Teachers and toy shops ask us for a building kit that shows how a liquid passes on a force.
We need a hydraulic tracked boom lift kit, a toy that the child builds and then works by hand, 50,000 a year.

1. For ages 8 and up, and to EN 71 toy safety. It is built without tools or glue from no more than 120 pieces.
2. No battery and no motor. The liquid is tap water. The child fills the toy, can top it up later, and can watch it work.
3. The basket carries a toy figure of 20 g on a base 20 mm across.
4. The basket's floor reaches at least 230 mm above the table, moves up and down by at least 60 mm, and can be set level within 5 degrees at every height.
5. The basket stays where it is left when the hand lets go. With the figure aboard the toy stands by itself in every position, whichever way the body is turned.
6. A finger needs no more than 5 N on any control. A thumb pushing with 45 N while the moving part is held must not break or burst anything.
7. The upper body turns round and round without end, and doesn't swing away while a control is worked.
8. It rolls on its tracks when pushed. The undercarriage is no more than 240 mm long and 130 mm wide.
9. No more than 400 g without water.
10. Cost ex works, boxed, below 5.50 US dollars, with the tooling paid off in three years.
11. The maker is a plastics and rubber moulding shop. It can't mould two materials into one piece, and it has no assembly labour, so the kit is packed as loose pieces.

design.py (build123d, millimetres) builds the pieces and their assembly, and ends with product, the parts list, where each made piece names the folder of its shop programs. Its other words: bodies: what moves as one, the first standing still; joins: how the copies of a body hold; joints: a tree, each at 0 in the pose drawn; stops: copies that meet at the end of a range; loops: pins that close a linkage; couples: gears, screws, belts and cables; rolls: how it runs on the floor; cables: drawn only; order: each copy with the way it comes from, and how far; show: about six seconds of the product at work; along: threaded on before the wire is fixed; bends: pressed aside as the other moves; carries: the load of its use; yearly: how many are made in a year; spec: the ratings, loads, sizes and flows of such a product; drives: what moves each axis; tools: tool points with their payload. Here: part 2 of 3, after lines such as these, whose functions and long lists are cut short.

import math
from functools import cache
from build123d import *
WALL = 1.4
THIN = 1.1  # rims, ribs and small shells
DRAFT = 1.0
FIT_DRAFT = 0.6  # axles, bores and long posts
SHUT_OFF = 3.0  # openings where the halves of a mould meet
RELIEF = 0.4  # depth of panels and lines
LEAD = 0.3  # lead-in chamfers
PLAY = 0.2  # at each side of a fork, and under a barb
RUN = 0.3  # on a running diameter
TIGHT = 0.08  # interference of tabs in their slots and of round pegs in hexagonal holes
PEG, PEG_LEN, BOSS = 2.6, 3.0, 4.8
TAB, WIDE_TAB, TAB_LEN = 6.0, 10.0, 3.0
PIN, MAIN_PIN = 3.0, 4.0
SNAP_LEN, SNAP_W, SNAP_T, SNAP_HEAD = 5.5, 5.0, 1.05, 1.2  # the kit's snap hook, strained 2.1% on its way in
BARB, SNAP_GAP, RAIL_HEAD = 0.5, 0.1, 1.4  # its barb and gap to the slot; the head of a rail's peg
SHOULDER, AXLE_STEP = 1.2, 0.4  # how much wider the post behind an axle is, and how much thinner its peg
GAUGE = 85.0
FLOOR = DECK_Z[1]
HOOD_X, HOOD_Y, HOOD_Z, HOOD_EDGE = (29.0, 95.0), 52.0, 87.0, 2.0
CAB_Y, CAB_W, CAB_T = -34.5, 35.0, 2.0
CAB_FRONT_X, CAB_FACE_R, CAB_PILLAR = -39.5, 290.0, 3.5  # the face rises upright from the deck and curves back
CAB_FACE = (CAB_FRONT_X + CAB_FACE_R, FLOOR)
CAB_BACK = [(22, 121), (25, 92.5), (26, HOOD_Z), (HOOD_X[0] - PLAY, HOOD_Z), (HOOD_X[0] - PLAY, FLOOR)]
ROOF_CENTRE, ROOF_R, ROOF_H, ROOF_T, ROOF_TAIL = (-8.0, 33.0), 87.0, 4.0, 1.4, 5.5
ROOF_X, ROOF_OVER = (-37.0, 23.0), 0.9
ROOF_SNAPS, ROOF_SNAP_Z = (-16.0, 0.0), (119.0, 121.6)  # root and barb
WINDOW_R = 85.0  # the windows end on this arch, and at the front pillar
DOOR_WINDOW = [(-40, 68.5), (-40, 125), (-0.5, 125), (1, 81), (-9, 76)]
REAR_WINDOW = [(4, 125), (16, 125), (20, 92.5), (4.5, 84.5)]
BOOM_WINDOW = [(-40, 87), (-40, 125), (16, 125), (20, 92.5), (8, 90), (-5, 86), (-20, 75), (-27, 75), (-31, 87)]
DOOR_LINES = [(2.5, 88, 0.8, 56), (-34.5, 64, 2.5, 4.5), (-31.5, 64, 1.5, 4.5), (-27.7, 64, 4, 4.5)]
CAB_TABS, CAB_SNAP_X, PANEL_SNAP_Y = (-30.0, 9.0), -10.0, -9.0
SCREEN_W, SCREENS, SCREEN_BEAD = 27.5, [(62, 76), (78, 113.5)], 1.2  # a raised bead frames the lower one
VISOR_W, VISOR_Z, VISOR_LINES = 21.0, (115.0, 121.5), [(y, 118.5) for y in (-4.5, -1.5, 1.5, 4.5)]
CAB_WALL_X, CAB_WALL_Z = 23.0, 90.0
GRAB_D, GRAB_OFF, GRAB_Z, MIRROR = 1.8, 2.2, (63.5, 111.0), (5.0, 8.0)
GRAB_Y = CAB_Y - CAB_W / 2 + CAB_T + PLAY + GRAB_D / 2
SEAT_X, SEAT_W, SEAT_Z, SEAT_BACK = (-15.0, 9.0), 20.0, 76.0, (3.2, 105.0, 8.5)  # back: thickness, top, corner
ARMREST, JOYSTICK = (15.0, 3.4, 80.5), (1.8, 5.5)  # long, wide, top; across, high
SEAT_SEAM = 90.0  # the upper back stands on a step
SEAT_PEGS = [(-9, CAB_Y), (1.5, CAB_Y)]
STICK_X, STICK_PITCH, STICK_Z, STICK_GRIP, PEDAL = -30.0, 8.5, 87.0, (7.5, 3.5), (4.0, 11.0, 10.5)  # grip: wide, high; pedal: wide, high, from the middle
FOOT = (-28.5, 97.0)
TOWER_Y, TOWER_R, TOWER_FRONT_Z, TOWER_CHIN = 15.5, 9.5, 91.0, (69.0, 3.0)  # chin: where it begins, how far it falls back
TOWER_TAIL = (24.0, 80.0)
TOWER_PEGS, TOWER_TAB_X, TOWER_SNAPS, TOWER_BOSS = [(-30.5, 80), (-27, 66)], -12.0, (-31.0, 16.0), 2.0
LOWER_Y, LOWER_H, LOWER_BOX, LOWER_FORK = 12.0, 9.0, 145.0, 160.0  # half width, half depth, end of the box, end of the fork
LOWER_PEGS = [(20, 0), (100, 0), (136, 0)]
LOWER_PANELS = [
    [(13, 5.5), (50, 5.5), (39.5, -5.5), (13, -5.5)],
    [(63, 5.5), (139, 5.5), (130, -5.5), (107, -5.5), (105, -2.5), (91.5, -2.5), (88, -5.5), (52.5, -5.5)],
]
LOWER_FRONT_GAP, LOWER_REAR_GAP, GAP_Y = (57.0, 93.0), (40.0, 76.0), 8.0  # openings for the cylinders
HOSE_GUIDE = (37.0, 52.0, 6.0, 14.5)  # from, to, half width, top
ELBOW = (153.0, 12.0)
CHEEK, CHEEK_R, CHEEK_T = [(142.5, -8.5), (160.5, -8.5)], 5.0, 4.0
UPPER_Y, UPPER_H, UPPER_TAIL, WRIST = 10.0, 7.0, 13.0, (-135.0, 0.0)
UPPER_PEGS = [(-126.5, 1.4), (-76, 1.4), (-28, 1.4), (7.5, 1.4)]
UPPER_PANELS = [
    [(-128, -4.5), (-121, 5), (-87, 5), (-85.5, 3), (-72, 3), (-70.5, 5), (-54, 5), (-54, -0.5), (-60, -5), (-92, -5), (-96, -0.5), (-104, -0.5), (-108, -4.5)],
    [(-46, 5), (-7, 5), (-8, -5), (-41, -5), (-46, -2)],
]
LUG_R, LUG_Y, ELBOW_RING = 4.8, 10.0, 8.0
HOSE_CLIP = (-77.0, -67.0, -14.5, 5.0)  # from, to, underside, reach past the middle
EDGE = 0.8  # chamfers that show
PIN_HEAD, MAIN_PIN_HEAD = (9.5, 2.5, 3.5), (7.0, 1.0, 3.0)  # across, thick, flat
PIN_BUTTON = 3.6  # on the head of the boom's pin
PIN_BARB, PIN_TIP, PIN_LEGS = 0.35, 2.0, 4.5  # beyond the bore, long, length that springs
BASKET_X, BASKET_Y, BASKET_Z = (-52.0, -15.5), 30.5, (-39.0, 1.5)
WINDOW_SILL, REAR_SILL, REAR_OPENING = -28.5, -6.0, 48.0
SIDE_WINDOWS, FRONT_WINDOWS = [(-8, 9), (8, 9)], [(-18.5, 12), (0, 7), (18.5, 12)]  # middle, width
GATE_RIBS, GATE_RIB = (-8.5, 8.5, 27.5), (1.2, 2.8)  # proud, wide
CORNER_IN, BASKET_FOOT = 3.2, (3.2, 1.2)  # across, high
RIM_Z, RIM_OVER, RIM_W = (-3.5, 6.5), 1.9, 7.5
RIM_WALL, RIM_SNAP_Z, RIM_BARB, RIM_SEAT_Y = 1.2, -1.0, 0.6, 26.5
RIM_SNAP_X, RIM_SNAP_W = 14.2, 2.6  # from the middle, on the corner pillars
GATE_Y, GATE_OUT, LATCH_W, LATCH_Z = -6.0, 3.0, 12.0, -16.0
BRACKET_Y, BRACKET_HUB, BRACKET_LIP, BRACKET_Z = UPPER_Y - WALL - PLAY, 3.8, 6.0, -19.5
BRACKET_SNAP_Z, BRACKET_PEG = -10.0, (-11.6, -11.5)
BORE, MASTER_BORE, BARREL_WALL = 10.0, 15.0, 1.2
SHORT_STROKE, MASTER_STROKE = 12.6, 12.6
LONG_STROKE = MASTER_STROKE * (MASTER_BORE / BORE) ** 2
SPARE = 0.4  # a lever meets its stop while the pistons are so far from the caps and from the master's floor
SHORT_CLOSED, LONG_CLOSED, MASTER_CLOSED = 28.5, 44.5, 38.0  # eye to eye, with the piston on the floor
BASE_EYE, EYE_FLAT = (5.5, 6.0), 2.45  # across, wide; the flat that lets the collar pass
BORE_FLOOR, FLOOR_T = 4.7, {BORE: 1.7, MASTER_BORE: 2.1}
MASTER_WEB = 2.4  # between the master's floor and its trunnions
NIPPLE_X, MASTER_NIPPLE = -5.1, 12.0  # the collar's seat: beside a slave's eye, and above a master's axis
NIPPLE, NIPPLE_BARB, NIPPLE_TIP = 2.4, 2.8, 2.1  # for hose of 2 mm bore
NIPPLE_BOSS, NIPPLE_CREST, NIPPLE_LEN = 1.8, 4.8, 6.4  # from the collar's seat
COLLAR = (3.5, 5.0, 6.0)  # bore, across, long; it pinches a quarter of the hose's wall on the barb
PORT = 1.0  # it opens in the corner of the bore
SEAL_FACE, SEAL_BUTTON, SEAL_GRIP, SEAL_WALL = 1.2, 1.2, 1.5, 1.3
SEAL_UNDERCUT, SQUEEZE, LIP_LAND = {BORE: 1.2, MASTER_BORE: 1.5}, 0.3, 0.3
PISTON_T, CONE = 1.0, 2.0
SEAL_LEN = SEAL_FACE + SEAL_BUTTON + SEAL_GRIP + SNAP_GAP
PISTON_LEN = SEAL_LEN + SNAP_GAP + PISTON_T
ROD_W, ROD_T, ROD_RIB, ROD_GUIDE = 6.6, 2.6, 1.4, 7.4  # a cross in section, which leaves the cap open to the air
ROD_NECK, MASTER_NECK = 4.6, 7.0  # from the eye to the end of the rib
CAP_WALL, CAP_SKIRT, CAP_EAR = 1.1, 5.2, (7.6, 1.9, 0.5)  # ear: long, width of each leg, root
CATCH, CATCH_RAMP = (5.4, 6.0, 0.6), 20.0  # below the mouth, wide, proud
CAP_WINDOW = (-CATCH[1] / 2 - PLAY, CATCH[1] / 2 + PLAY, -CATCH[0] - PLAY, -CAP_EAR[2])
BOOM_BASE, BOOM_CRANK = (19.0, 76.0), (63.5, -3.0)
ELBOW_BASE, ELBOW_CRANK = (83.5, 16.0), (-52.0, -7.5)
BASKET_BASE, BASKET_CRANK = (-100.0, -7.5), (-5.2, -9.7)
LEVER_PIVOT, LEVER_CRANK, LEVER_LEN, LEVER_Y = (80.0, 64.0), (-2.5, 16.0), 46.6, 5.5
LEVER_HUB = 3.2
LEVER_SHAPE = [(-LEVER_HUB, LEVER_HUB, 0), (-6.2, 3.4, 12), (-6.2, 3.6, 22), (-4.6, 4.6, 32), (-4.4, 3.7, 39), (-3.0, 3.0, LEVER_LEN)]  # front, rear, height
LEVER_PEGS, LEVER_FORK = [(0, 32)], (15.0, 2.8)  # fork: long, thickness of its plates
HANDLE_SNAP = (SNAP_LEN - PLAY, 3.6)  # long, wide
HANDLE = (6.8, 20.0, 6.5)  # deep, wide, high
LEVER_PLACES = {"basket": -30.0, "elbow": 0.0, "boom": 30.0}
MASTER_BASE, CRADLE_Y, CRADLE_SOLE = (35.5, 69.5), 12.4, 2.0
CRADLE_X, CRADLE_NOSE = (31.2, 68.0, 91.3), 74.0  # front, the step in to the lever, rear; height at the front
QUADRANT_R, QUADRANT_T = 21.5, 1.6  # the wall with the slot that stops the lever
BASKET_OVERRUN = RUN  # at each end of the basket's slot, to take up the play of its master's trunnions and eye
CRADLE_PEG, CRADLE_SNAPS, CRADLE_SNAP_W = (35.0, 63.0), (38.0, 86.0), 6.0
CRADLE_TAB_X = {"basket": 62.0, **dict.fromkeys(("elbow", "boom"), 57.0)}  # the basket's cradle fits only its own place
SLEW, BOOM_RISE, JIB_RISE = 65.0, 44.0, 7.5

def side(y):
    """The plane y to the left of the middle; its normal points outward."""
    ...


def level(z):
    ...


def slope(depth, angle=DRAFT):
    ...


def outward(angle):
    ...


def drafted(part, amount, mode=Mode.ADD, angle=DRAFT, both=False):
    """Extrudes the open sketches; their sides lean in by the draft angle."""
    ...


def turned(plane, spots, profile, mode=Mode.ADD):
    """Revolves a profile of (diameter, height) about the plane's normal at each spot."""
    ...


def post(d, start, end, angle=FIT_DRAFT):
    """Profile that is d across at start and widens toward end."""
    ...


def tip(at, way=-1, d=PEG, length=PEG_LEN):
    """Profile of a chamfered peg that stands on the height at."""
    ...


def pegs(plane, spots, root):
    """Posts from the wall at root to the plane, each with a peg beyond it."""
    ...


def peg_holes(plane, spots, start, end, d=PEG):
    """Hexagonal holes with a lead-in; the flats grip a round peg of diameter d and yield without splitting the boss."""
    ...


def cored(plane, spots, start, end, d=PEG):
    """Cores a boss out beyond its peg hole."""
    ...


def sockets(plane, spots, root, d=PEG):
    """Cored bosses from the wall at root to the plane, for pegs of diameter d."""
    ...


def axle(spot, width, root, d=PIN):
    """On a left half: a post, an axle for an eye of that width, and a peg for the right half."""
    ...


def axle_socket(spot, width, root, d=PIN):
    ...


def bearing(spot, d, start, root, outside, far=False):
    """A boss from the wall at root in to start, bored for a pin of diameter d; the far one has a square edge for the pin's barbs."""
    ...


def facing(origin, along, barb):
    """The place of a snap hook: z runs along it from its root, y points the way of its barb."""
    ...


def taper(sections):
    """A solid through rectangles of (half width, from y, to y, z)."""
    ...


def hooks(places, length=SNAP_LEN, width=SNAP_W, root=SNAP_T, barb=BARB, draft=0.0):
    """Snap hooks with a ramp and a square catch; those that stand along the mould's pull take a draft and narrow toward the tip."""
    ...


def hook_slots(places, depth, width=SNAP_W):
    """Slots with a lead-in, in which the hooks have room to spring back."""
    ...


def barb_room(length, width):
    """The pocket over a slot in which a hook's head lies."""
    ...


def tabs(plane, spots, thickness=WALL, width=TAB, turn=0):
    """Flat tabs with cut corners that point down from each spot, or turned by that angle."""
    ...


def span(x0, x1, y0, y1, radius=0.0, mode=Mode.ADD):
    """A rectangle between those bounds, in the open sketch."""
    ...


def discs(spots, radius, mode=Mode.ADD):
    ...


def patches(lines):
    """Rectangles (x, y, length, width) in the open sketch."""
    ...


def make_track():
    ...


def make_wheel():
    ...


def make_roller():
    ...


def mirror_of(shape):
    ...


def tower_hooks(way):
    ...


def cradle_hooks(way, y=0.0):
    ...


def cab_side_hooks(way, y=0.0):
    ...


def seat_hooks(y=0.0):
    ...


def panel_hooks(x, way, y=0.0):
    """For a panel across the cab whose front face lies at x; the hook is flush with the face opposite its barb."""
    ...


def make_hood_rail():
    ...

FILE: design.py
# ---------------------------------------------------------------- cab (y = 0 in its middle)


ROOF_HOOKS = [facing((x, way * (CAB_W / 2 - CAB_T), ROOF_SNAP_Z[0]), (0, 0, 1), (0, -way, 0)) for way in (-1, 1) for x in ROOF_SNAPS]


def cab_face(z, ahead=0.0):
    """The point at that height on the cab's face, or that far ahead of it."""
    return CAB_FACE[0] - math.sqrt((CAB_FACE_R + ahead) ** 2 - (z - FLOOR) ** 2), z


def cab_side(windows):
    inner = side(CAB_W / 2 - CAB_T)
    with BuildPart() as part:
        with BuildSketch(inner):
            Polygon((CAB_FRONT_X, FLOOR), (CAB_FRONT_X, CAB_BACK[0][1]), *CAB_BACK, align=None)
            discs([CAB_FACE], CAB_FACE_R - WALL - PLAY / 2, Mode.INTERSECT)
            discs([ROOF_CENTRE], ROOF_R, Mode.INTERSECT)
            for window in windows:
                with BuildSketch(mode=Mode.SUBTRACT) as opening:
                    Polygon(*window, align=None)
                    discs([CAB_FACE], CAB_FACE_R - CAB_PILLAR, Mode.INTERSECT)
                    discs([ROOF_CENTRE], WINDOW_R, Mode.INTERSECT)
                    fillet(opening.vertices(), 1)
        extrude(amount=CAB_T)
        tabs(inner, [(x, FLOOR) for x in CAB_TABS])
        hooks(cab_side_hooks(-1))
        hooks(ROOF_HOOKS[:2], ROOF_SNAP_Z[1] - ROOF_SNAP_Z[0])
    return part.part


def make_cab_side_left():
    with BuildPart() as part:
        add(cab_side([DOOR_WINDOW, REAR_WINDOW]))
        with BuildSketch(side(CAB_W / 2)):
            patches(DOOR_LINES)
        extrude(amount=-RELIEF, mode=Mode.SUBTRACT)
    return part.part


def make_cab_side_right():
    with BuildPart() as part:
        add(mirror_of(cab_side([BOOM_WINDOW])))
    return part.part


def visor_lines():
    with BuildPart() as part:
        with BuildSketch(Plane.YZ.offset(CAB_FRONT_X)):
            patches([(*spot, 0.9, 3.5) for spot in VISOR_LINES])
        extrude(amount=cab_face(VISOR_Z[1])[0] - CAB_FRONT_X)
        with BuildSketch(side(0)):
            discs([CAB_FACE], CAB_FACE_R - RELIEF)
        extrude(amount=CAB_W, both=True, mode=Mode.SUBTRACT)
    return part.part


def make_cab_front():
    ahead, depth = Plane.YZ.offset(CAB_FRONT_X - WALL), 12
    with BuildPart() as part:
        with BuildSketch(ahead):
            span(-CAB_W / 2, CAB_W / 2, FLOOR, VISOR_Z[0])
            span(-VISOR_W / 2, VISOR_W / 2, FLOOR, VISOR_Z[1], 2)
            for sill, head in SCREENS:
                with Locations((0, (sill + head) / 2)):
                    RectangleRounded(SCREEN_W, head - sill, 1, mode=Mode.SUBTRACT)
            with Locations(*[(GRAB_Y - CAB_Y, z - way * BARB / 2) for z, way in zip(GRAB_Z, (1, -1))]):  # slotted lugs for the grab rail
                RectangleRounded(GRAB_D + 2 * THIN, GRAB_D + BARB + 2 * THIN, 1)
                Rectangle(GRAB_D - TIGHT, GRAB_D + BARB + 2 * SNAP_GAP, mode=Mode.SUBTRACT)
        extrude(amount=depth)
        with BuildSketch(side(0)):
            discs([CAB_FACE], CAB_FACE_R)
            discs([CAB_FACE], CAB_FACE_R - WALL, Mode.SUBTRACT)
        extrude(amount=CAB_W, both=True, mode=Mode.INTERSECT)
        with BuildSketch(Plane.YZ.offset(CAB_FRONT_X + WALL - RELIEF)):
            with Locations((0, sum(SCREENS[0]) / 2)):
                RectangleRounded(SCREEN_W + 2 * SCREEN_BEAD, SCREENS[0][1] - SCREENS[0][0] + 2 * SCREEN_BEAD, 1 + SCREEN_BEAD)
                RectangleRounded(SCREEN_W, SCREENS[0][1] - SCREENS[0][0], 1, mode=Mode.SUBTRACT)
            span(-CAB_W, GRAB_Y - CAB_Y + GRAB_D, FLOOR, HOOD_Z, mode=Mode.SUBTRACT)
        extrude(amount=-WALL)
        add(visor_lines(), mode=Mode.SUBTRACT)
        tabs(Plane.YZ.offset(CAB_FRONT_X), [(0, FLOOR)])
        hooks(panel_hooks(CAB_FRONT_X, 1))
    return part.part


def make_cab_back():
    with BuildPart() as part:
        with BuildSketch(Plane.YZ):
            patches([(0, (FLOOR + CAB_WALL_Z) / 2, CAB_W - 2 * CAB_T - PLAY, CAB_WALL_Z - FLOOR)])
        extrude(amount=WALL)
        tabs(Plane.YZ, [(0, FLOOR)])
        hooks(panel_hooks(0, 1))
    return part.part


def roof_round(radius, tail=0.0):
    """The arch of that radius, across the cab; tail rounds its rear end."""
    with BuildPart() as part:
        with BuildSketch(side(0)) as arch:
            discs([ROOF_CENTRE], radius)
            if tail:
                with BuildSketch(mode=Mode.INTERSECT):
                    span(ROOF_X[0] - 5, ROOF_X[1] + tail - ROOF_TAIL + LEAD, HOOD_Z, 2 * HOOD_Z)
                fillet(arch.vertices().group_by(Axis.X)[-1].sort_by(Axis.Y)[-1], tail)
        extrude(amount=CAB_W, both=True)
    return part.part


def roof_plan(inset):
    """The roof's outline, drafted upward."""
    half, notch = CAB_W / 2 + ROOF_OVER - inset, cab_face(VISOR_Z[1])[0] + WALL + PLAY + inset
    with BuildPart() as part:
        with BuildSketch(level(VISOR_Z[0] - 2)):
            span(notch if inset else ROOF_X[0], ROOF_X[1] - inset, -half, half, 2.4 - inset)
            if not inset:
                with Locations((ROOF_X[0], 0)):
                    Rectangle(2 * (notch - ROOF_X[0]), VISOR_W + 2 * PLAY, mode=Mode.SUBTRACT)
        drafted(part, 3 * ROOF_H)
    return part.part


def roof_room():
    return roof_plan(THIN) & roof_round(ROOF_R + ROOF_H - ROOF_T, ROOF_TAIL - ROOF_T)


def roof_pockets():
    return [barb_room(ROOF_SNAP_Z[1] - ROOF_SNAP_Z[0], SNAP_W).moved(place) for place in ROOF_HOOKS]


def make_cab_roof():
    """It rests on the arch of the sides, whose hooks spring into its slots."""
    with BuildPart() as part:
        add(roof_plan(0))
        add(roof_round(ROOF_R + ROOF_H, ROOF_TAIL), mode=Mode.INTERSECT)
        add(roof_room(), mode=Mode.SUBTRACT)
        with BuildSketch(level(ROOF_SNAP_Z[0])):
            patches([(x, way * (CAB_W / 2 - CAB_T), SNAP_W + 2 * WALL, 2 * CAB_T + RELIEF) for x in ROOF_SNAPS for way in (-1, 1)])
        extrude(amount=ROOF_H)
        add(roof_round(ROOF_R), mode=Mode.SUBTRACT)
        hook_slots(ROOF_HOOKS, ROOF_SNAP_Z[1] - ROOF_SNAP_Z[0])
        add(roof_pockets(), mode=Mode.SUBTRACT)
    return part.part


def make_grab_rail():
    low, high = GRAB_Z
    line = [cab_face(z, GRAB_OFF) for z in (low - WALL, (low + high) / 2, high + WALL)]
    with BuildPart() as part:
        with BuildLine(Plane.XZ) as path:
            ThreePointArc(*line)
        with BuildSketch(Plane(path.line @ 0, z_dir=path.line % 0)):
            Circle((GRAB_D + PLAY) / 2)
        sweep(path=path.line)
        for z, way in zip(GRAB_Z, (1, -1)):  # the barbs face each other, so that a pull on the rail tightens them
            root, catch = cab_face(z, GRAB_OFF)[0], cab_face(z + way * GRAB_D / 2, -WALL)[0] + PLAY
            turned(Plane.YZ, [(0, z)], tip(root, 1, GRAB_D, catch + RAIL_HEAD - root))
            with BuildSketch(side(0)):
                barb = [(0, 0), (0, GRAB_D / 2 + BARB), (PLAY, GRAB_D / 2 + BARB), (RAIL_HEAD, GRAB_D / 2 - RELIEF), (RAIL_HEAD, 0)]
                Polygon(*[(catch + x, z + way * up) for x, up in barb], align=None)
            extrude(amount=THIN / 2, both=True)
        with BuildSketch(side(0)):
            with Locations((line[-1][0] - MIRROR[0] / 2 + RELIEF, high)):
                RectangleRounded(*MIRROR, 1.5)
        extrude(amount=WALL / 2, both=True)
    return part.part


def make_seat():
    thick, top, corner = SEAT_BACK
    length, width, rest = ARMREST
    arm_y = [way * (SEAT_W + width - 1) / 2 for way in (-1, 1)]
    with BuildPart() as part:
        with BuildSketch(level(FLOOR)):
            span(SEAT_X[1] - thick, SEAT_X[1], -SEAT_W / 2, SEAT_W / 2)
        drafted(part, top - FLOOR, angle=FIT_DRAFT)
        fillet(part.edges().filter_by(Axis.X).group_by(Axis.Z)[-1], corner)
        with BuildSketch(level(SEAT_SEAM)):
            span(SEAT_X[1] - thick, SEAT_X[1] - thick + slope(SEAT_SEAM - FLOOR, FIT_DRAFT) + RELIEF, -SEAT_W, SEAT_W)
        drafted(part, top - SEAT_SEAM, Mode.SUBTRACT, -FIT_DRAFT)
        with BuildSketch(level(FLOOR)):
            span(SEAT_X[0], SEAT_X[1] - 1, -SEAT_W / 2 - 0.3, SEAT_W / 2 + 0.3, 2)
        drafted(part, SEAT_Z - FLOOR)
        with BuildSketch(level(FLOOR)):
            patches([(SEAT_X[0] + length / 2 + 1, y, length, width) for y in arm_y])
        drafted(part, rest - FLOOR)
        turned(Plane.XY, [(SEAT_X[0] + 3, y) for y in arm_y], post(JOYSTICK[0], rest + JOYSTICK[1], rest, DRAFT))
        with BuildSketch(level(FLOOR)):
            span(SEAT_X[0] + WALL, SEAT_X[1] - thick + 0.5, 1 - SEAT_W / 2, SEAT_W / 2 - 1, 0.6)
            patches([(SEAT_X[0] + length / 2 + 1, 0, length - 2 * THIN, 2 * arm_y[1] + width - 2 * THIN)])
        drafted(part, SEAT_Z - WALL - FLOOR, Mode.SUBTRACT)
        pegs(level(FLOOR), [(x, 0) for x, _ in SEAT_PEGS], SEAT_Z - WALL - FLOOR)
        hooks(seat_hooks(), draft=FIT_DRAFT)
    return part.part


def make_travel_levers():
    with BuildPart() as part:
        with BuildSketch(Plane.YZ):
            span(-PEDAL[2] - PEDAL[0] / 2, PEDAL[2] + PEDAL[0] / 2, FLOOR, FLOOR + 2.5)
            for way in (-1, 1):
                span(way * PEDAL[2] - PEDAL[0] / 2, way * PEDAL[2] + PEDAL[0] / 2, FLOOR, FLOOR + PEDAL[1], 1)
                patches([(way * 2.2, (FLOOR + STICK_Z) / 2, 1.8, STICK_Z - FLOOR)])
                with Locations((way * STICK_PITCH / 2, STICK_Z)):
                    RectangleRounded(*STICK_GRIP, 0.8)
        extrude(amount=WALL)
        with BuildSketch(Plane.YZ):
            patches([(way * STICK_PITCH / 2, STICK_Z, STICK_GRIP[0] - 2.4, STICK_GRIP[1] - 2.2) for way in (-1, 1)])
        extrude(amount=RELIEF, mode=Mode.SUBTRACT)
        tabs(Plane.YZ, [(0, FLOOR)])
        hooks(panel_hooks(0, -1))
    return part.part


# ---------------------------------------------------------------- tower and booms


@cache
def tower_shell():
    front, back, root = FOOT[0] - TOWER_R, FOOT[0] + TOWER_R, TOWER_Y - WALL
    chin = [(front + TOWER_CHIN[1], FLOOR), (front, TOWER_CHIN[0])]
    with BuildPart() as part:
        with BuildSketch(side(LOWER_Y + PLAY)) as cheek:
            Polygon(*chin, (front, FOOT[1]), (back, FOOT[1]), (back, TOWER_TAIL[1]), TOWER_TAIL, (TOWER_TAIL[0], FLOOR), align=None)
            discs([FOOT], TOWER_R)
        extrude(amount=TOWER_Y - LOWER_Y - PLAY - LEAD)
        with BuildSketch(side(TOWER_Y - LEAD)):
            add(cheek.sketch_local)
        drafted(part, LEAD, angle=45)
        with BuildSketch(side(LOWER_Y + PLAY)):
            add(cheek.sketch_local)
            offset(amount=-WALL, kind=Kind.INTERSECTION)
        extrude(amount=root - LOWER_Y - PLAY, mode=Mode.SUBTRACT)
        with BuildSketch(side(LOWER_Y + PLAY)):
            Polygon(*chin, (front, TOWER_FRONT_Z), (front + WALL, TOWER_FRONT_Z), *[(x + WALL, z) for x, z in chin[::-1]], align=None)
        drafted(part, -LOWER_Y - PLAY, angle=FIT_DRAFT)
        with BuildSketch(side(root)):  # a rib under the cylinder's axle
            span(BOOM_BASE[0] - THIN / 2, BOOM_BASE[0] + THIN / 2, FLOOR + WALL / 2, BOOM_BASE[1])
        drafted(part, BASE_EYE[1] - root, angle=FIT_DRAFT)
        tabs(side(root), [(TOWER_TAB_X, FLOOR)], width=WIDE_TAB)
        hooks(tower_hooks(-1))
    return part.part


def make_tower_left():
    with BuildPart() as part:
        add(tower_shell())
        bearing(FOOT, MAIN_PIN, LOWER_Y + PLAY, TOWER_Y - WALL, TOWER_Y)
        pegs(side(0), TOWER_PEGS, TOWER_Y - WALL)
        axle(BOOM_BASE, BASE_EYE[1], TOWER_Y - WALL)
    return part.part


def make_tower_right():
    with BuildPart() as part:
        add(tower_shell())
        turned(side(0), [FOOT], post(MAIN_PIN + RUN + 2 * THIN, TOWER_Y + TOWER_BOSS, TOWER_Y))
        bearing(FOOT, MAIN_PIN, LOWER_Y + PLAY, TOWER_Y - WALL, TOWER_Y + TOWER_BOSS, far=True)
        sockets(side(0), TOWER_PEGS, TOWER_Y - WALL)
        axle_socket(BOOM_BASE, BASE_EYE[1], TOWER_Y - WALL)
        mirror(about=Plane.XZ, mode=Mode.REPLACE)
    return part.part


def cheek_outline():
    discs([ELBOW], CHEEK_R)
    Polygon(*CHEEK, (ELBOW[0] + CHEEK_R - 0.2, ELBOW[1] + 1), (ELBOW[0] - CHEEK_R + 0.2, ELBOW[1] + 1), align=None)


def elbow_cheek():
    """The knuckle that stands proud on the boom's head; its foot fills the boom's chamfers."""
    with BuildPart() as part:
        with BuildSketch(side(LOWER_Y)):
            cheek_outline()
        drafted(part, CHEEK_T)
        with BuildSketch(side(LOWER_Y)):
            cheek_outline()
            span(0, 2 * LOWER_BOX, -LOWER_H, LOWER_H, mode=Mode.INTERSECT)
            discs([ELBOW], ELBOW_RING / 2 + RELIEF, Mode.SUBTRACT)
        extrude(amount=-WALL)
    return part.part


@cache
def lower_boom_shell():
    root = LOWER_Y - WALL
    start, end, guide_y, guide_top = HOSE_GUIDE
    with BuildPart() as part:
        with BuildSketch(side(0)):
            Circle(LOWER_H)
            span(0, LOWER_FORK, -LOWER_H, LOWER_H)
        drafted(part, LOWER_Y)
        chamfer(part.faces().sort_by(Axis.Y)[0].edges(), EDGE)
        with BuildSketch(side(0)):
            Circle(LOWER_H - WALL)
            span(0, LOWER_BOX - WALL, WALL - LOWER_H, LOWER_H - WALL)
            span(LOWER_BOX, LOWER_FORK + 1, -LOWER_H - 1, LOWER_H + 1)
        drafted(part, root, Mode.SUBTRACT)
        with BuildSketch(side(0)):
            discs([ELBOW], ELBOW_RING / 2 + RELIEF)
        extrude(amount=LOWER_Y, mode=Mode.SUBTRACT)
        with BuildSketch(side(0)):
            span(*LOWER_FRONT_GAP, LOWER_H - 3, LOWER_H + 1)
            span(*LOWER_REAR_GAP, -LOWER_H - 1, 3 - LOWER_H)
        drafted(part, GAP_Y, Mode.SUBTRACT)
        with BuildSketch(side(0)):
            span(start, end, LOWER_H - 1, guide_top)
        drafted(part, guide_y)
        with BuildSketch(side(0)):
            span(start - 0.5, end + 0.5, LOWER_H - 3, guide_top - THIN)
        drafted(part, guide_y - THIN, Mode.SUBTRACT)
        with BuildSketch(side(GAP_Y)):
            discs([ELBOW_BASE], LUG_R)
            Polygon((ELBOW_BASE[0] - 7.5, LOWER_H - 1), (ELBOW_BASE[0] + 9, LOWER_H - 1),
                (ELBOW_BASE[0] + 4, ELBOW_BASE[1] + 2), (ELBOW_BASE[0] - 4.3, ELBOW_BASE[1] + 1.5), align=None)
        extrude(amount=LUG_Y - GAP_Y)
        with BuildSketch(side(root)):  # a rib over the rod's axle
            span(BOOM_CRANK[0] - THIN / 2, BOOM_CRANK[0] + THIN / 2, BOOM_CRANK[1], LOWER_H - WALL / 2)
        drafted(part, ROD_T - root, angle=FIT_DRAFT)
        bearing((0, 0), MAIN_PIN, 0, root, LOWER_Y)
        with BuildSketch(side(LOWER_Y)):
            for panel in LOWER_PANELS:
                Polygon(*panel, align=None)
        extrude(amount=THIN - WALL, mode=Mode.SUBTRACT)
        add(elbow_cheek())
        with BuildSketch(side(root)):
            cheek_outline()
            offset(amount=-WALL, kind=Kind.INTERSECTION)
            span(LOWER_BOX + PLAY, 2 * LOWER_BOX, -2 * LOWER_H, 2 * LOWER_H, mode=Mode.INTERSECT)
        drafted(part, CHEEK_T, Mode.SUBTRACT)
        stub = [(MAIN_PIN - 2 * LEAD, UPPER_Y - WALL), *post(MAIN_PIN - 0.1, UPPER_Y - WALL + LEAD, LOWER_Y)]
        turned(side(0), [ELBOW], stub + post(BOSS, LOWER_Y, root + CHEEK_T))
    return part.part


def make_lower_boom_left():
    with BuildPart() as part:
        add(lower_boom_shell())
        bearing(ELBOW_BASE, PIN, BASE_EYE[1] / 2 + PLAY, GAP_Y, LUG_Y)
        pegs(side(0), LOWER_PEGS, LOWER_Y - WALL)
        axle(BOOM_CRANK, ROD_T, LOWER_Y - WALL)
    return part.part


def make_lower_boom_right():
    with BuildPart() as part:
        add(lower_boom_shell())
        bearing(ELBOW_BASE, PIN, BASE_EYE[1] / 2 + PLAY, GAP_Y, LUG_Y, far=True)
        sockets(side(0), LOWER_PEGS, LOWER_Y - WALL)
        axle_socket(BOOM_CRANK, ROD_T, LOWER_Y - WALL)
        mirror(about=Plane.XZ, mode=Mode.REPLACE)
    return part.part


UPPER_EYES = [(BASKET_BASE, BASE_EYE[1]), (ELBOW_CRANK, ROD_T)]


@cache
def upper_boom_shell():
    root = UPPER_Y - WALL
    with BuildPart() as part:
        with BuildSketch(side(0)):
            discs([WRIST], UPPER_H)
            span(WRIST[0], UPPER_TAIL, -UPPER_H, UPPER_H)
        drafted(part, UPPER_Y)
        chamfer(part.faces().sort_by(Axis.Y)[0].edges(), RELIEF)
        with BuildSketch(side(0)):
            span(WRIST[0] - UPPER_H - 1, UPPER_TAIL - WALL, -UPPER_H - 1, UPPER_H - WALL)
            span(WRIST[0] - UPPER_H - 1, WRIST[0] - 1, 0, UPPER_H + 1)
        drafted(part, root, Mode.SUBTRACT)
        with BuildSketch(side(root)):
            discs([BASKET_BASE, ELBOW_CRANK], LUG_R)
        extrude(amount=WALL)
        with BuildSketch(side(UPPER_Y)):
            for panel in UPPER_PANELS:
                Polygon(*panel, align=None)
        extrude(amount=THIN - WALL, mode=Mode.SUBTRACT)
        turned(side(0), [WRIST], tip(root, d=MAIN_PIN))
        turned(side(0), [(0, 0)], post(ELBOW_RING, LOWER_Y - PLAY, UPPER_Y))
        turned(side(0), [(0, 0)], [*post(MAIN_PIN + RUN, root, LOWER_Y - PLAY - LEAD), (MAIN_PIN + RUN + 2 * LEAD, LOWER_Y - PLAY)], Mode.SUBTRACT)
    return part.part


def make_upper_boom_left():
    root = UPPER_Y - WALL
    with BuildPart() as part:
        add(upper_boom_shell())
        for spot, width in UPPER_EYES:
            bearing(spot, PIN, width / 2 + PLAY, root, UPPER_Y)
        pegs(side(0), UPPER_PEGS, root)
    return part.part


def make_upper_boom_right():
    root = UPPER_Y - WALL
    start, end, under, reach = HOSE_CLIP
    with BuildPart() as part:
        add(upper_boom_shell())
        for spot, width in UPPER_EYES:
            bearing(spot, PIN, width / 2 + PLAY, root, UPPER_Y, far=True)
        sockets(side(0), UPPER_PEGS, root)
        with BuildSketch(side(root)):
            span(start - RELIEF, end + RELIEF, under - RELIEF, 1 - UPPER_H)
        extrude(amount=WALL - PLAY)
        with BuildSketch(side(root)):
            span(start, end, under, under + WALL)
        drafted(part, -root - reach, angle=FIT_DRAFT)
        mirror(about=Plane.XZ, mode=Mode.REPLACE)
    return part.part


def pivot_pin(d, grip, head):
    """A pin along z with a flatted head that bears on z = 0. Its split end closes to pass the bores and springs open behind the last."""
    across, thick, flat = head
    catch, barb = grip + PLAY, d + RUN + 2 * PIN_BARB
    with BuildPart() as part:
        turned(Plane.XY, [(0, 0)], [(across - 1, -thick), (across, RELIEF - thick), (across, 0), (d, 0), (d, catch), (barb, catch), (barb, catch + LEAD), (d, catch + PIN_TIP)])
        with BuildSketch(level(-thick)):
            span(flat, across, -across, across)
        extrude(amount=thick, mode=Mode.SUBTRACT)
        with BuildSketch(level(catch)):
            patches([(0, way * (d / 3 + d / 2), 2 * d, d) for way in (-1, 1)])
        extrude(amount=PIN_TIP, mode=Mode.SUBTRACT)
        with BuildSketch(side(0)):
            with Locations((0, catch)):
                SlotOverall(2 * PIN_LEGS, d / 3, rotation=90)
        extrude(amount=d, both=True, mode=Mode.SUBTRACT)
    return part.part


def make_cylinder_pin():
    with BuildPart() as part:
        add(pivot_pin(PIN, 2 * LUG_Y, PIN_HEAD))
    return part.part


def make_boom_pin():
    with BuildPart() as part:
        add(pivot_pin(MAIN_PIN, 2 * TOWER_Y + TOWER_BOSS, MAIN_PIN_HEAD))
        turned(level(-MAIN_PIN_HEAD[1]), [(0, 0)], [(PIN_BUTTON - RELIEF, -PLAY), (PIN_BUTTON, 0)])
    return part.part


# ---------------------------------------------------------------- basket

BASKET_MID, BASKET_FLOOR = sum(BASKET_X) / 2, BASKET_Z[0] + WALL - THIN
CORNERS = [(x, way * (BASKET_Y - CORNER_IN)) for x in (BASKET_X[0] + CORNER_IN, BASKET_X[1] - CORNER_IN) for way in (-1, 1)]
RIM_SNAPS = [BASKET_MID + way * RIM_SNAP_X for way in (-1, 1)]
BRACKET_X = BASKET_X[1]
BRACKET_HOOK_Y = BRACKET_Y - WALL + SNAP_T
BRACKET_HOOKS = [facing((BRACKET_X, way * BRACKET_HOOK_Y, BRACKET_SNAP_Z), (-1, 0, 0), (0, way, 0)) for way in (-1, 1)]


@cache
def bracket_shell():
    root, sill = BRACKET_Y - WALL, REAR_SILL + WALL
    with BuildPart() as part:
        with BuildSketch(side(root)):
            discs([(0, 0), BASKET_CRANK], BRACKET_HUB)
            Polygon((BRACKET_X, BRACKET_Z), (BRACKET_X + 4, BRACKET_Z), (BASKET_CRANK[0] + 2.4, BASKET_CRANK[1] - 2.4),
                (2.8, -2), (-2, 2.8), (BRACKET_X + 6, sill), (BRACKET_X, sill), align=None)
            span(BRACKET_X - BRACKET_LIP, BRACKET_X + 1, REAR_SILL, sill)
        extrude(amount=WALL)
        with BuildSketch(side(root)):
            span(BRACKET_X - BRACKET_LIP, BRACKET_X + 6, REAR_SILL, sill)
        drafted(part, -root, angle=FIT_DRAFT)
        with BuildSketch(side(root)):  # ribs that brace the crank's post against the hub and the peg
            with BuildLine():
                Polyline((0, 0), BASKET_CRANK, BRACKET_PEG)
            trace(line_width=THIN)
        drafted(part, ROD_T / 2 + 2 * PLAY - root, angle=FIT_DRAFT)
        bearing((0, 0), MAIN_PIN, 0, root, BRACKET_Y)
        hooks(BRACKET_HOOKS[:1])
    return part.part


def make_bracket_left():
    with BuildPart() as part:
        add(bracket_shell())
        pegs(side(0), [BRACKET_PEG], BRACKET_Y - WALL)
        axle(BASKET_CRANK, ROD_T, BRACKET_Y - WALL, MAIN_PIN)
        cored(side(0), [BASKET_CRANK], BRACKET_Y, ROD_T)
    return part.part


def make_bracket_right():
    with BuildPart() as part:
        add(bracket_shell())
        sockets(side(0), [BRACKET_PEG], BRACKET_Y - WALL)
        axle_socket(BASKET_CRANK, ROD_T, BRACKET_Y - WALL, MAIN_PIN)
        mirror(about=Plane.XZ, mode=Mode.REPLACE)
    return part.part


def basket_form():
    """The basket as one solid; it is widest where the rim begins."""
    with BuildPart() as part:
        for end in BASKET_Z:
            with BuildSketch(level(RIM_Z[0])):
                span(*BASKET_X, -BASKET_Y, BASKET_Y, 2.6)
            drafted(part, end - RIM_Z[0], angle=FIT_DRAFT)
    return part.part


def basket_room():
    inset = WALL - slope(BASKET_Z[1] - RIM_Z[0], FIT_DRAFT)
    with BuildPart() as part:
        with BuildSketch(level(BASKET_Z[1])):
            span(BASKET_X[0] + inset, BASKET_X[1] - inset, inset - BASKET_Y, BASKET_Y - inset, 1.2)
        drafted(part, BASKET_FLOOR - BASKET_Z[1], angle=FIT_DRAFT)
    return part.part

def make_basket():
    bottom, top = BASKET_Z
    with BuildPart() as part:
        add(basket_form())
        with BuildSketch(level(RIM_Z[0])):
            patches([(BASKET_X[0], y, 2 * GATE_RIB[0], GATE_RIB[1]) for y in GATE_RIBS])
        drafted(part, bottom - RIM_Z[0], angle=FIT_DRAFT)
        add(basket_room(), mode=Mode.SUBTRACT)
        with BuildSketch(level(WINDOW_SILL)):
            patches([(BASKET_MID + x, way * BASKET_Y, width, 6) for x, width in SIDE_WINDOWS for way in (-1, 1)])
            patches([(BASKET_X[0], y, 6, width) for y, width in FRONT_WINDOWS])
        drafted(part, top - WINDOW_SILL, Mode.SUBTRACT, -FIT_DRAFT)
        with BuildSketch(level(REAR_SILL)):
            patches([(BASKET_X[1], 0, 6, REAR_OPENING)])
        drafted(part, top - REAR_SILL, Mode.SUBTRACT, -DRAFT)
        with BuildSketch(level(bottom)):
            span(BASKET_X[0] + THIN, BASKET_X[1] - THIN, THIN - BASKET_Y, BASKET_Y - THIN, 1.5)
        drafted(part, -THIN)
        turned(Plane.XY, CORNERS, [(BASKET_FOOT[0] - 2 * LEAD, bottom - THIN - BASKET_FOOT[1]), (BASKET_FOOT[0], bottom - THIN)])
        with BuildSketch(level(REAR_SILL)):  # ribs that the bracket's hooks catch behind
            for way in (-1, 1):
                span(BRACKET_X - SNAP_LEN + PLAY, BRACKET_X - THIN, *sorted(way * (BRACKET_HOOK_Y + PLAY + y) for y in (0, THIN)))
        drafted(part, BASKET_FLOOR - REAR_SILL, angle=-FIT_DRAFT)
        hook_slots(BRACKET_HOOKS, WALL + RELIEF)
        with BuildSketch(*(Plane.YZ.offset(x) for x in RIM_SNAPS)):  # barbs for the rim on the four corner pillars
            barb = [(-THIN, RIM_SNAP_Z), (RIM_BARB, RIM_SNAP_Z), (RIM_BARB, RIM_SNAP_Z + LEAD), (-PLAY, top - RELIEF), (-THIN, top - RELIEF)]
            for way in (-1, 1):
                Polygon(*[(way * (BASKET_Y + y), z) for y, z in barb], align=None)
        extrude(amount=RIM_SNAP_W / 2, both=True)
    return part.part


def rim_windows():
    """Openings in the rim's top, over the ledges that the basket's barbs catch."""
    wall, height = BASKET_Y + RIM_OVER - RIM_WALL, RIM_Z[1] - RIM_SNAP_Z + PLAY
    rings = [(RIM_SNAP_W / 2 + 1 + slope(z, SHUT_OFF), wall - THIN - slope(z, SHUT_OFF), wall + slope(z, FIT_DRAFT), RIM_SNAP_Z - PLAY + z) for z in (0, height)]
    return [taper(rings).moved(Pos(x, 0, 0) * Rot(0, 0, turn)) for x in RIM_SNAPS for turn in (0, 180)]


def make_basket_rim():
    bottom, top = RIM_Z
    front, rear, half = BASKET_X[0] - RIM_OVER, BASKET_X[1] + RIM_OVER, BASKET_Y + RIM_OVER
    with BuildPart() as part:
        for inset, roof, mode in ((0, top, Mode.ADD), (RIM_WALL, top - WALL, Mode.SUBTRACT)):
            with BuildSketch(level(bottom)):
                span(front + inset, rear - inset, inset - half, half - inset, 1.6 - inset)
                span(front - GATE_OUT + inset, front + 4, GATE_Y + inset, half - inset, 1.6 - inset)
            drafted(part, roof - bottom, mode, FIT_DRAFT)
        with BuildSketch(level(bottom)):
            span(front + RIM_W, rear + 3, RIM_W - half, half - RIM_W, 1)
        drafted(part, top - bottom, Mode.SUBTRACT, -DRAFT)
        with BuildSketch(level(bottom)):
            span(front - GATE_OUT, front + 1, GATE_Y, GATE_Y + LATCH_W, 1.6)
            with Locations((front + 1, GATE_Y + LATCH_W / 2)):
                RectangleRounded(2 * (GATE_OUT + 1 - THIN), LATCH_W - 2 * THIN, 0.4, mode=Mode.SUBTRACT)
            span(front - GATE_OUT + 0.2, front - GATE_OUT + THIN, GATE_Y + 2, GATE_Y + LATCH_W - 2)
        drafted(part, LATCH_Z - bottom, angle=FIT_DRAFT)
        with BuildSketch(level(bottom)):
            span(front - GATE_OUT + THIN / 2, front + 1, GATE_Y + LATCH_W - THIN - RELIEF, GATE_Y + LATCH_W)
        drafted(part, top - WALL - bottom, angle=-FIT_DRAFT)
        with BuildSketch(level(BASKET_Z[1])):  # ribs that seat on the corner pillars
            patches([(x, way * RIM_SEAT_Y, 2 * RIM_OVER, THIN - PLAY) for x in (BASKET_X[0] + RELIEF, BASKET_X[1] - RELIEF) for way in (-1, 1)])
        drafted(part, top - WALL - BASKET_Z[1], angle=-FIT_DRAFT)
        with BuildSketch(level(bottom)):  # pads that centre it
            pads = [(BASKET_X[0] - PLAY - THIN / 2, -1), (BASKET_X[1] + PLAY + THIN / 2, -1), (BASKET_X[1] + PLAY + THIN / 2, 1)]
            patches([(x, way * RIM_SEAT_Y, THIN, THIN) for x, way in pads])
        drafted(part, top - WALL - bottom, angle=-FIT_DRAFT)
        with BuildSketch(level(bottom)):
            patches([(x, way * (BASKET_Y + SNAP_GAP + THIN / 2), RIM_SNAP_W + 1, THIN) for x in RIM_SNAPS for way in (-1, 1)])
        extrude(amount=RIM_SNAP_Z - PLAY - bottom)
        add(rim_windows(), mode=Mode.SUBTRACT)
    return part.part


# ---------------------------------------------------------------- hydraulics


def mouth(stroke):
    """The height of a barrel's mouth; a master's stroke counts from its floor."""
    return BORE_FLOOR + PISTON_LEN + stroke + SPARE


MASTER_MOUTH = mouth(SPARE + MASTER_STROKE)
# Each nipple's z runs from the collar's seat to its tip.
SLAVE_PORT = Plane((NIPPLE_X, 0, BORE_FLOOR - FLOOR_T[BORE]), (1, 0, 0), (0, 0, -1))
MASTER_PORT = Plane((-MASTER_NIPPLE, 0, BORE_FLOOR), (0, 0, 1), (-1, 0, 0))
SLAVE_PORT_DEPTH, MASTER_PORT_DEPTH = FLOOR_T[BORE] + RELIEF, MASTER_NIPPLE - MASTER_BORE / 2 + RELIEF


def barrel_blank(bore, top):
    """The outside of a barrel, with a rounded catch for each ear of the cap."""
    outer, (below, wide, proud) = bore + 2 * BARREL_WALL, CATCH
    back, catch = BORE_FLOOR - FLOOR_T[bore], top - below
    edge = back + slope(outer / 2, CONE)
    with BuildPart() as part:
        turned(Plane.XY, [(0, 0)], [(outer + 2 * proud, catch), (outer + 2 * proud, catch + RELIEF), (outer, catch + RELIEF + proud / slope(1, CATCH_RAMP))])
        Box(2 * outer, wide, 2 * top, mode=Mode.INTERSECT)
        turned(Plane.XY, [(0, 0)], [(1, back), (outer - 1, edge), (outer, edge + RELIEF), (outer, top - LEAD), (outer - 2 * LEAD, top)])
    return part.part


def nipple(plane, stand):
    """A barb for the hose, and behind it a boss on which the collar is pressed; stand is the profile behind the seat."""
    boss = tip(0, 1, COLLAR[0] + TIGHT, NIPPLE_BOSS)[::-1]
    turned(plane, [(0, 0)], stand + boss + [(NIPPLE, NIPPLE_BOSS), (NIPPLE, NIPPLE_CREST - PLAY), (NIPPLE_BARB, NIPPLE_CREST), (NIPPLE_TIP, NIPPLE_LEN)])


def bore_and_port(bore, top, plane, depth):
    turned(Plane.XY, [(0, 0)], [(bore, BORE_FLOOR), (bore, top - LEAD), (bore + LEAD, top)], Mode.SUBTRACT)
    turned(plane, [(0, 0)], [(PORT, -depth), (PORT, NIPPLE_LEN)], Mode.SUBTRACT)


def slave_barrel(stroke):
    with BuildPart() as part:
        add(barrel_blank(BORE, mouth(stroke)))
        with BuildSketch(side(0)):
            Circle(BASE_EYE[0] / 2)
            span(-EYE_FLAT, BASE_EYE[0], -BASE_EYE[0], BASE_EYE[0], mode=Mode.INTERSECT)
            span(-2, 2, 0, BORE_FLOOR - 1)
            Circle((PIN + RUN) / 2, mode=Mode.SUBTRACT)
        extrude(amount=BASE_EYE[1] / 2, both=True)
        nipple(SLAVE_PORT, [(NIPPLE, -SLAVE_PORT_DEPTH - THIN), (COLLAR[0] + TIGHT, -SLAVE_PORT_DEPTH)])
        bore_and_port(BORE, mouth(stroke), SLAVE_PORT, SLAVE_PORT_DEPTH)
    return part.part


def make_master_barrel():
    """It rocks on two trunnions; the nipple stands on top, where air gathers."""
    shoulder = CRADLE_Y - WALL - PLAY
    with BuildPart() as part:
        add(barrel_blank(MASTER_BORE, MASTER_MOUTH))
        with BuildSketch(side(0)):
            span(-MASTER_WEB / 2, MASTER_WEB / 2, 0, BORE_FLOOR - EDGE)
        drafted(part, shoulder, angle=FIT_DRAFT, both=True)
        for way in (1, -1):
            turned(Plane.XZ, [(0, 0)], [(MAIN_PIN - 2 * LEAD, way * (CRADLE_Y + RELIEF)), *post(MAIN_PIN, way * (CRADLE_Y + RELIEF - LEAD), 0)])
        nipple(MASTER_PORT, [(COLLAR[0] + RELIEF, -MASTER_PORT_DEPTH), (COLLAR[0] + RELIEF, -EDGE), (COLLAR[1] - RELIEF, -RELIEF), (COLLAR[1] - RELIEF, 0)])
        bore_and_port(MASTER_BORE, MASTER_MOUTH, MASTER_PORT, MASTER_PORT_DEPTH)
    return part.part


def make_hose_collar():
    """It slides over the hose, pinches it on the barb and is pressed onto the nipple's boss; either end goes first."""
    bore, across, long = COLLAR
    end = across - 2 * slope(long / 2, FIT_DRAFT)
    with BuildPart() as part:
        turned(Plane.XY, [(0, 0)], [(end, 0), (across, long / 2), (end, long)])
        turned(Plane.XY, [(0, 0)], [(bore + LEAD, 0), (bore, LEAD), (bore, long - LEAD), (bore + LEAD, long)], Mode.SUBTRACT)
    return part.part


def button(bore, gap=0.0):
    """Profile of button and neck, measured from the seal's face: the room in the seal, or with a gap the rod's end."""
    across, under = bore - 2 * (SEAL_WALL + gap), SEAL_FACE + SEAL_BUTTON
    neck = across - 2 * SEAL_UNDERCUT[bore]
    return [(1, SEAL_FACE), (across, SEAL_FACE + slope(across / 2, CONE)), (across, under), (neck, under + SNAP_GAP), (neck, SEAL_LEN)]


def piston_rod(bore, closed, pin, neck):
    """Its origin lies on the face of the seal."""
    eye, flange = closed - BORE_FLOOR, bore - 2 * PLAY
    with BuildPart() as part:
        turned(Plane.XY, [(0, 0)], button(bore, SQUEEZE) + [(flange, PISTON_LEN - PISTON_T),
            (flange, PISTON_LEN - slope((flange - ROD_GUIDE) / 2, CONE)), (1, PISTON_LEN + slope((ROD_GUIDE - 1) / 2, CONE))])
        with BuildSketch(side(0)):
            span(-ROD_W / 2, ROD_W / 2, PISTON_LEN - RELIEF, eye)
            discs([(0, eye)], ROD_W / 2)
            discs([(0, eye)], (pin + RUN) / 2, Mode.SUBTRACT)
        extrude(amount=ROD_T / 2, both=True)
        with BuildSketch(Plane.YZ):
            rib, end = ROD_GUIDE / 2 - PLAY, eye - neck
            Polygon(*[(way * y, z) for way in (1, -1) for y, z in [(rib, PISTON_LEN - RELIEF), (rib, end - RELIEF), (ROD_T / 2, end + RELIEF)][::way]], align=None)
        extrude(amount=ROD_RIB / 2, both=True)
    return part.part


def seal(bore):
    """Two narrow lips; the face is a low cone, so that water reaches it when it rests on the barrel's floor."""
    lip, waist = bore + 2 * SQUEEZE, bore - 2 * LEAD
    lips = [(d, middle + way * half) for middle in (1.0, SEAL_LEN - 0.7) for d, way, half in ((waist, -1, 0.7), (lip, -1, LIP_LAND / 2), (lip, 1, LIP_LAND / 2), (waist, 1, 0.7))]
    with BuildPart() as part:
        turned(Plane.XY, [(0, 0)], [(bore / 3, 0), *lips])
        turned(Plane.XY, [(0, 0)], button(bore), Mode.SUBTRACT)
    return part.part


def cap_room(bore):
    return bore + 2 * BARREL_WALL + PLAY


def cap(bore):
    """Its origin lies on the barrel's mouth; two windowed ears snap over the barrel's catches."""
    inner = cap_room(bore)
    outer, middle, (long, leg, root) = inner + 2 * CAP_WALL, (inner + CAP_WALL) / 2, CAP_EAR
    angle = math.degrees(math.asin(CAP_WINDOW[1] / middle) + (leg + THIN / 2) / middle)
    with BuildPart() as part:
        turned(Plane.XY, [(0, 0)], [(outer - 2 * LEAD, CAP_WALL), *post(outer, CAP_WALL - LEAD, -long)])
        turned(Plane.XY, [(0, 0)], [(ROD_GUIDE, CAP_WALL), (ROD_GUIDE, 0), *post(inner, 0, LEAD - long), (inner + 2 * LEAD, -long)], Mode.SUBTRACT)
        with BuildSketch(level(-long)):
            with PolarLocations(0, 2):
                Polygon((0, 1), *(outward(math.radians(turn)) * outer for turn in (angle, 180 - angle)), align=None)
        extrude(amount=long - CAP_SKIRT, mode=Mode.SUBTRACT)
        with BuildSketch(level(-long)):
            for turn in (angle, -angle):
                Rectangle(2 * outer, THIN, rotation=turn)
        drafted(part, long - root, Mode.SUBTRACT, FIT_DRAFT)
        with BuildSketch(Plane.YZ):
            span(*CAP_WINDOW)
        extrude(amount=outer, both=True, mode=Mode.SUBTRACT)
    return part.part


def make_long_barrel():
    return slave_barrel(LONG_STROKE)


def make_short_barrel():
    return slave_barrel(SHORT_STROKE)


def make_long_rod():
    return piston_rod(BORE, LONG_CLOSED, PIN, ROD_NECK)


def make_short_rod():
    return piston_rod(BORE, SHORT_CLOSED, MAIN_PIN, ROD_NECK)


def make_master_rod():
    return piston_rod(MASTER_BORE, MASTER_CLOSED, MAIN_PIN, MASTER_NECK)


def make_piston_seal():
    return seal(BORE)


def make_master_seal():
    return seal(MASTER_BORE)


def make_cylinder_cap():
    return cap(BORE)


def make_master_cap():
    return cap(MASTER_BORE)


# ---------------------------------------------------------------- levers

CRANK_R = math.hypot(*LEVER_CRANK)
QUADRANT_Y = LEVER_Y + PLAY
AREAS = (MASTER_BORE / BORE) ** 2


def crank_lean(out):
    """How far a lever's crank leans rearward when its master stands so far out from the front stop."""
    base = Vector(MASTER_BASE) - Vector(LEVER_PIVOT)
    apart = math.acos((base.length**2 + CRANK_R**2 - (MASTER_CLOSED + SPARE + out) ** 2) / (2 * base.length * CRANK_R))
    return math.degrees(math.atan2(base.X, base.Y) + apart)


def cradle_half(stroke, tab, overrun):
    """A plate beside the master that steps in to a quadrant beside the lever. The ends of its slot stop the lever after the slave's stroke."""
    (front, step, rear), root = CRADLE_X, CRADLE_Y - WALL
    first, last = (90 - crank_lean(out) for out in (0, stroke / AREAS))
    short = math.degrees((RUN - overrun) / CRANK_R)
    with BuildPart() as part:
        with BuildSketch(side(root)) as quadrant:
            discs([LEVER_PIVOT], QUADRANT_R)
            span(step, rear, FLOOR, HOOD_Z, mode=Mode.INTERSECT)
            span(front, rear, FLOOR, FLOOR + CRADLE_SOLE)
        drafted(part, QUADRANT_Y - root, angle=FIT_DRAFT)
        with BuildSketch(side(root)):
            add(quadrant.sketch_local)
            Polygon((front, FLOOR), (step, FLOOR), (step, CRADLE_NOSE - 3), (MASTER_BASE[0] + 4, CRADLE_NOSE), (front + 2, CRADLE_NOSE), (front, CRADLE_NOSE - 2), align=None)
        extrude(amount=WALL)
        with BuildSketch(side(QUADRANT_Y + QUADRANT_T)):
            span(step + WALL, rear + 1, FLOOR + CRADLE_SOLE, HOOD_Z)
        drafted(part, CRADLE_Y - QUADRANT_Y - QUADRANT_T, Mode.SUBTRACT, -FIT_DRAFT)
        with BuildSketch(side(QUADRANT_Y)):
            with Locations(LEVER_PIVOT):
                SlotArc(Edge.make_circle(CRANK_R, start_angle=last + short, end_angle=first - short), MAIN_PIN + 2 * RUN)
        extrude(amount=QUADRANT_T, mode=Mode.SUBTRACT)
        turned(side(0), [MASTER_BASE], [(MAIN_PIN + RUN + 2 * LEAD, root), (MAIN_PIN + RUN, root + LEAD), (MAIN_PIN + RUN, CRADLE_Y)], Mode.SUBTRACT)
        tabs(side(root), [(tab, FLOOR)], width=WIDE_TAB)
        hooks(cradle_hooks(-1), width=CRADLE_SNAP_W)
    return part.part


def left_cradle(stroke, tab, overrun=0.0):
    with BuildPart() as part:
        add(cradle_half(stroke, tab, overrun))
        pegs(side(0), [CRADLE_PEG], CRADLE_Y - WALL)
        peg = tip(-QUADRANT_Y, d=MAIN_PIN - AXLE_STEP)
        turned(side(0), [LEVER_PIVOT], peg + post(MAIN_PIN - 2 * slope(2 * QUADRANT_Y, FIT_DRAFT) + SNAP_GAP, -QUADRANT_Y, QUADRANT_Y))
    return part.part


def right_cradle(stroke, tab, overrun=0.0):
    with BuildPart() as part:
        add(cradle_half(stroke, tab, overrun))
        sockets(side(0), [CRADLE_PEG], CRADLE_Y - WALL)
        turned(side(QUADRANT_Y), [LEVER_PIVOT], post(MAIN_PIN - AXLE_STEP + BOSS - PEG, PEG_LEN, QUADRANT_T))
        peg_holes(side(QUADRANT_Y), [LEVER_PIVOT], 0, PEG_LEN, MAIN_PIN - AXLE_STEP)
        mirror(about=Plane.XZ, mode=Mode.REPLACE)
    return part.part


def make_cradle_left():
    return left_cradle(LONG_STROKE, CRADLE_TAB_X["boom"])


def make_cradle_right():
    return right_cradle(LONG_STROKE, CRADLE_TAB_X["boom"])


def make_basket_cradle_left():
    return left_cradle(SHORT_STROKE, CRADLE_TAB_X["basket"], BASKET_OVERRUN)


def make_basket_cradle_right():
    return right_cradle(SHORT_STROKE, CRADLE_TAB_X["basket"], BASKET_OVERRUN)


HANDLE_HOOKS = [facing((0, way * LEVER_Y, 0), (0, 0, 1), (0, way, 0)) for way in (-1, 1)]


def lever_outline(rows):
    Polygon(*[(rear, z) for _, rear, z in rows], *[(front, z) for front, _, z in rows[::-1]], align=None)


@cache
def lever_shell():
    inside = [(front + 1, rear - 1, min(max(z, LEVER_HUB + RELIEF), LEVER_LEN - THIN)) for front, rear, z in LEVER_SHAPE]
    with BuildPart() as part:
        with BuildSketch(side(0)):
            Circle(LEVER_HUB)
            lever_outline(LEVER_SHAPE)
        drafted(part, LEVER_Y)
        with BuildSketch(side(0)):
            lever_outline(inside)
            patches([(*LEVER_CRANK, 16, LEVER_FORK[0])])
        drafted(part, LEVER_Y - LEVER_FORK[1], Mode.SUBTRACT)
        with BuildSketch(side(0)):
            lever_outline(inside[3:])
        drafted(part, LEVER_Y - THIN, Mode.SUBTRACT)
        turned(side(0), [(0, 0)], post(MAIN_PIN + RUN, 0, LEVER_Y), Mode.SUBTRACT)
        turned(side(0), [LEVER_CRANK], tip(LEVER_Y, 1, MAIN_PIN, PLAY + QUADRANT_T + LEAD))  # the stop pin
        hooks([Pos(0, 0, LEVER_LEN - PLAY) * HANDLE_HOOKS[0]], SNAP_LEN, HANDLE_SNAP[1])
    return part.part


def make_lever_left():
    with BuildPart() as part:
        add(lever_shell())
        pegs(side(0), LEVER_PEGS, LEVER_Y - THIN)
        axle(LEVER_CRANK, ROD_T, LEVER_Y - THIN, MAIN_PIN)
        turned(side(0), [LEVER_CRANK], post(MAIN_PIN - 2 * THIN - SNAP_GAP, LEVER_Y - LEVER_FORK[1], QUADRANT_Y + QUADRANT_T + LEAD), Mode.SUBTRACT)
    return part.part


def make_lever_right():
    with BuildPart() as part:
        add(lever_shell())
        sockets(side(0), LEVER_PEGS, LEVER_Y - THIN)
        axle_socket(LEVER_CRANK, ROD_T, LEVER_Y - THIN, MAIN_PIN)
        mirror(about=Plane.XZ, mode=Mode.REPLACE)
    return part.part


def handle_pockets():
    return [barb_room(*HANDLE_SNAP).moved(place) for place in HANDLE_HOOKS]


def make_lever_handle():
    depth, width, height = HANDLE
    with BuildPart() as part:
        with BuildSketch():
            RectangleRounded(depth, width, 1.8)
        drafted(part, height)
        fillet(part.faces().sort_by(Axis.Z)[-1].edges(), 1.4)
        with BuildSketch():
            patches([(0, 0, depth - 2 * WALL, 5.2)] + [(0, way * 8.1, depth - 2 * WALL, 1.4) for way in (-1, 1)])
        drafted(part, height - 2 * WALL, Mode.SUBTRACT)
        hook_slots(HANDLE_HOOKS, *HANDLE_SNAP)
        add(handle_pockets(), mode=Mode.SUBTRACT)
    return part.part


# ---------------------------------------------------------------- linkage


def at(spot, lean=0.0, y=0.0):
    """A place in the boom's plane; a positive lean tips its z rearward."""
    return Pos(spot[0], y, spot[1]) * Rot(0, lean, 0)


def flat(place, spot):
    """Where a spot of that place lies in the boom's plane."""
    point = (place * at(spot)).position
    return point.X, point.Z


def aim(base, eye, y=0.0):
    return at(base, math.degrees(math.atan2(eye[0] - base[0], eye[1] - base[1])), y)


def opening(pivot, base, eye, length):
    """The angle at the pivot between a cylinder's two eyes, when they are that length apart."""
    a, b = math.dist(pivot, base), math.dist(pivot, eye)
    return math.degrees(math.acos((a * a + b * b - length**2) / (2 * a * b)))


def swing(pivot, base, eye, closed, stroke):
    """How far the joint turns from the pose until its cylinder is shut, and until it is out."""
    now = opening(pivot, base, eye, math.dist(base, eye))
    return [opening(pivot, base, eye, length) - now for length in (closed, closed + stroke)]


BODY = Rot(0, 0, SLEW)
LOWER = at(FOOT, -BOOM_RISE)
ELBOW_AT = flat(LOWER, ELBOW)
UPPER = at(ELBOW_AT, JIB_RISE)
WRIST_AT = flat(UPPER, WRIST)
BASKET = at(WRIST_AT)

# Each slave: pivot, base eye, rod eye, closed length, stroke.
SLAVES = {
    "boom": (FOOT, BOOM_BASE, flat(LOWER, BOOM_CRANK), LONG_CLOSED, LONG_STROKE),
    "elbow": (ELBOW_AT, flat(LOWER, ELBOW_BASE), flat(UPPER, ELBOW_CRANK), LONG_CLOSED, LONG_STROKE),
    "basket": (WRIST_AT, flat(UPPER, BASKET_BASE), flat(BASKET, BASKET_CRANK), SHORT_CLOSED, SHORT_STROKE),
}
SLAVE_OUT = {name: math.dist(base, eye) - closed for name, (_, base, eye, closed, _) in SLAVES.items()}
MASTER_TRAVEL = {name: SLAVES[name][4] / AREAS for name in SLAVES}
MASTER_OUT = {name: MASTER_TRAVEL[name] - SLAVE_OUT[name] / AREAS for name in SLAVES}
LEVERS = {name: at(LEVER_PIVOT, crank_lean(out) - math.degrees(math.atan2(*LEVER_CRANK)), LEVER_PLACES[name]) for name, out in MASTER_OUT.items()}
MASTER_EYES = {name: flat(lever, LEVER_CRANK) for name, lever in LEVERS.items()}
SLAVE = {name: BODY * aim(base, eye) for name, (_, base, eye, _, _) in SLAVES.items()}
SLAVE["basket"] *= Rot(0, 0, 180)  # its nipple lies on top, inside the boom
MASTER = {name: BODY * aim(MASTER_BASE, eye, LEVER_PLACES[name]) for name, eye in MASTER_EYES.items()}
SLAVE_PISTON = {name: place * Pos(0, 0, BORE_FLOOR + SLAVE_OUT[name]) for name, place in SLAVE.items()}
MASTER_PISTON = {name: place * Pos(0, 0, BORE_FLOOR + SPARE + MASTER_OUT[name]) for name, place in MASTER.items()}
SLAVE_CAP = {name: place * Pos(0, 0, mouth(SLAVES[name][4])) for name, place in SLAVE.items()}
MASTER_CAP = {name: place * Pos(0, 0, MASTER_MOUTH) for name, place in MASTER.items()}
SLAVE_SEAT = {name: place * SLAVE_PORT.location for name, place in SLAVE.items()}
MASTER_SEAT = {name: place * MASTER_PORT.location for name, place in MASTER.items()}
LONG = ("boom", "elbow")
SIDES = (-GAUGE / 2, GAUGE / 2)
CAB = BODY * Pos(0, CAB_Y, 0)
ACROSS = Rot(-90, 0, 0)

if __name__ == "__main__":
    track, wheel, roller, hood_rail, pin = make_track(), make_wheel(), make_roller(), make_hood_rail(), make_cylinder_pin()
    long_barrel, master_barrel, long_rod, master_rod, collar = make_long_barrel(), make_master_barrel(), make_long_rod(), make_master_rod(), make_hose_collar()
    piston_seal, master_seal, cylinder_cap, master_cap = make_piston_seal(), make_master_seal(), make_cylinder_cap(), make_master_cap()
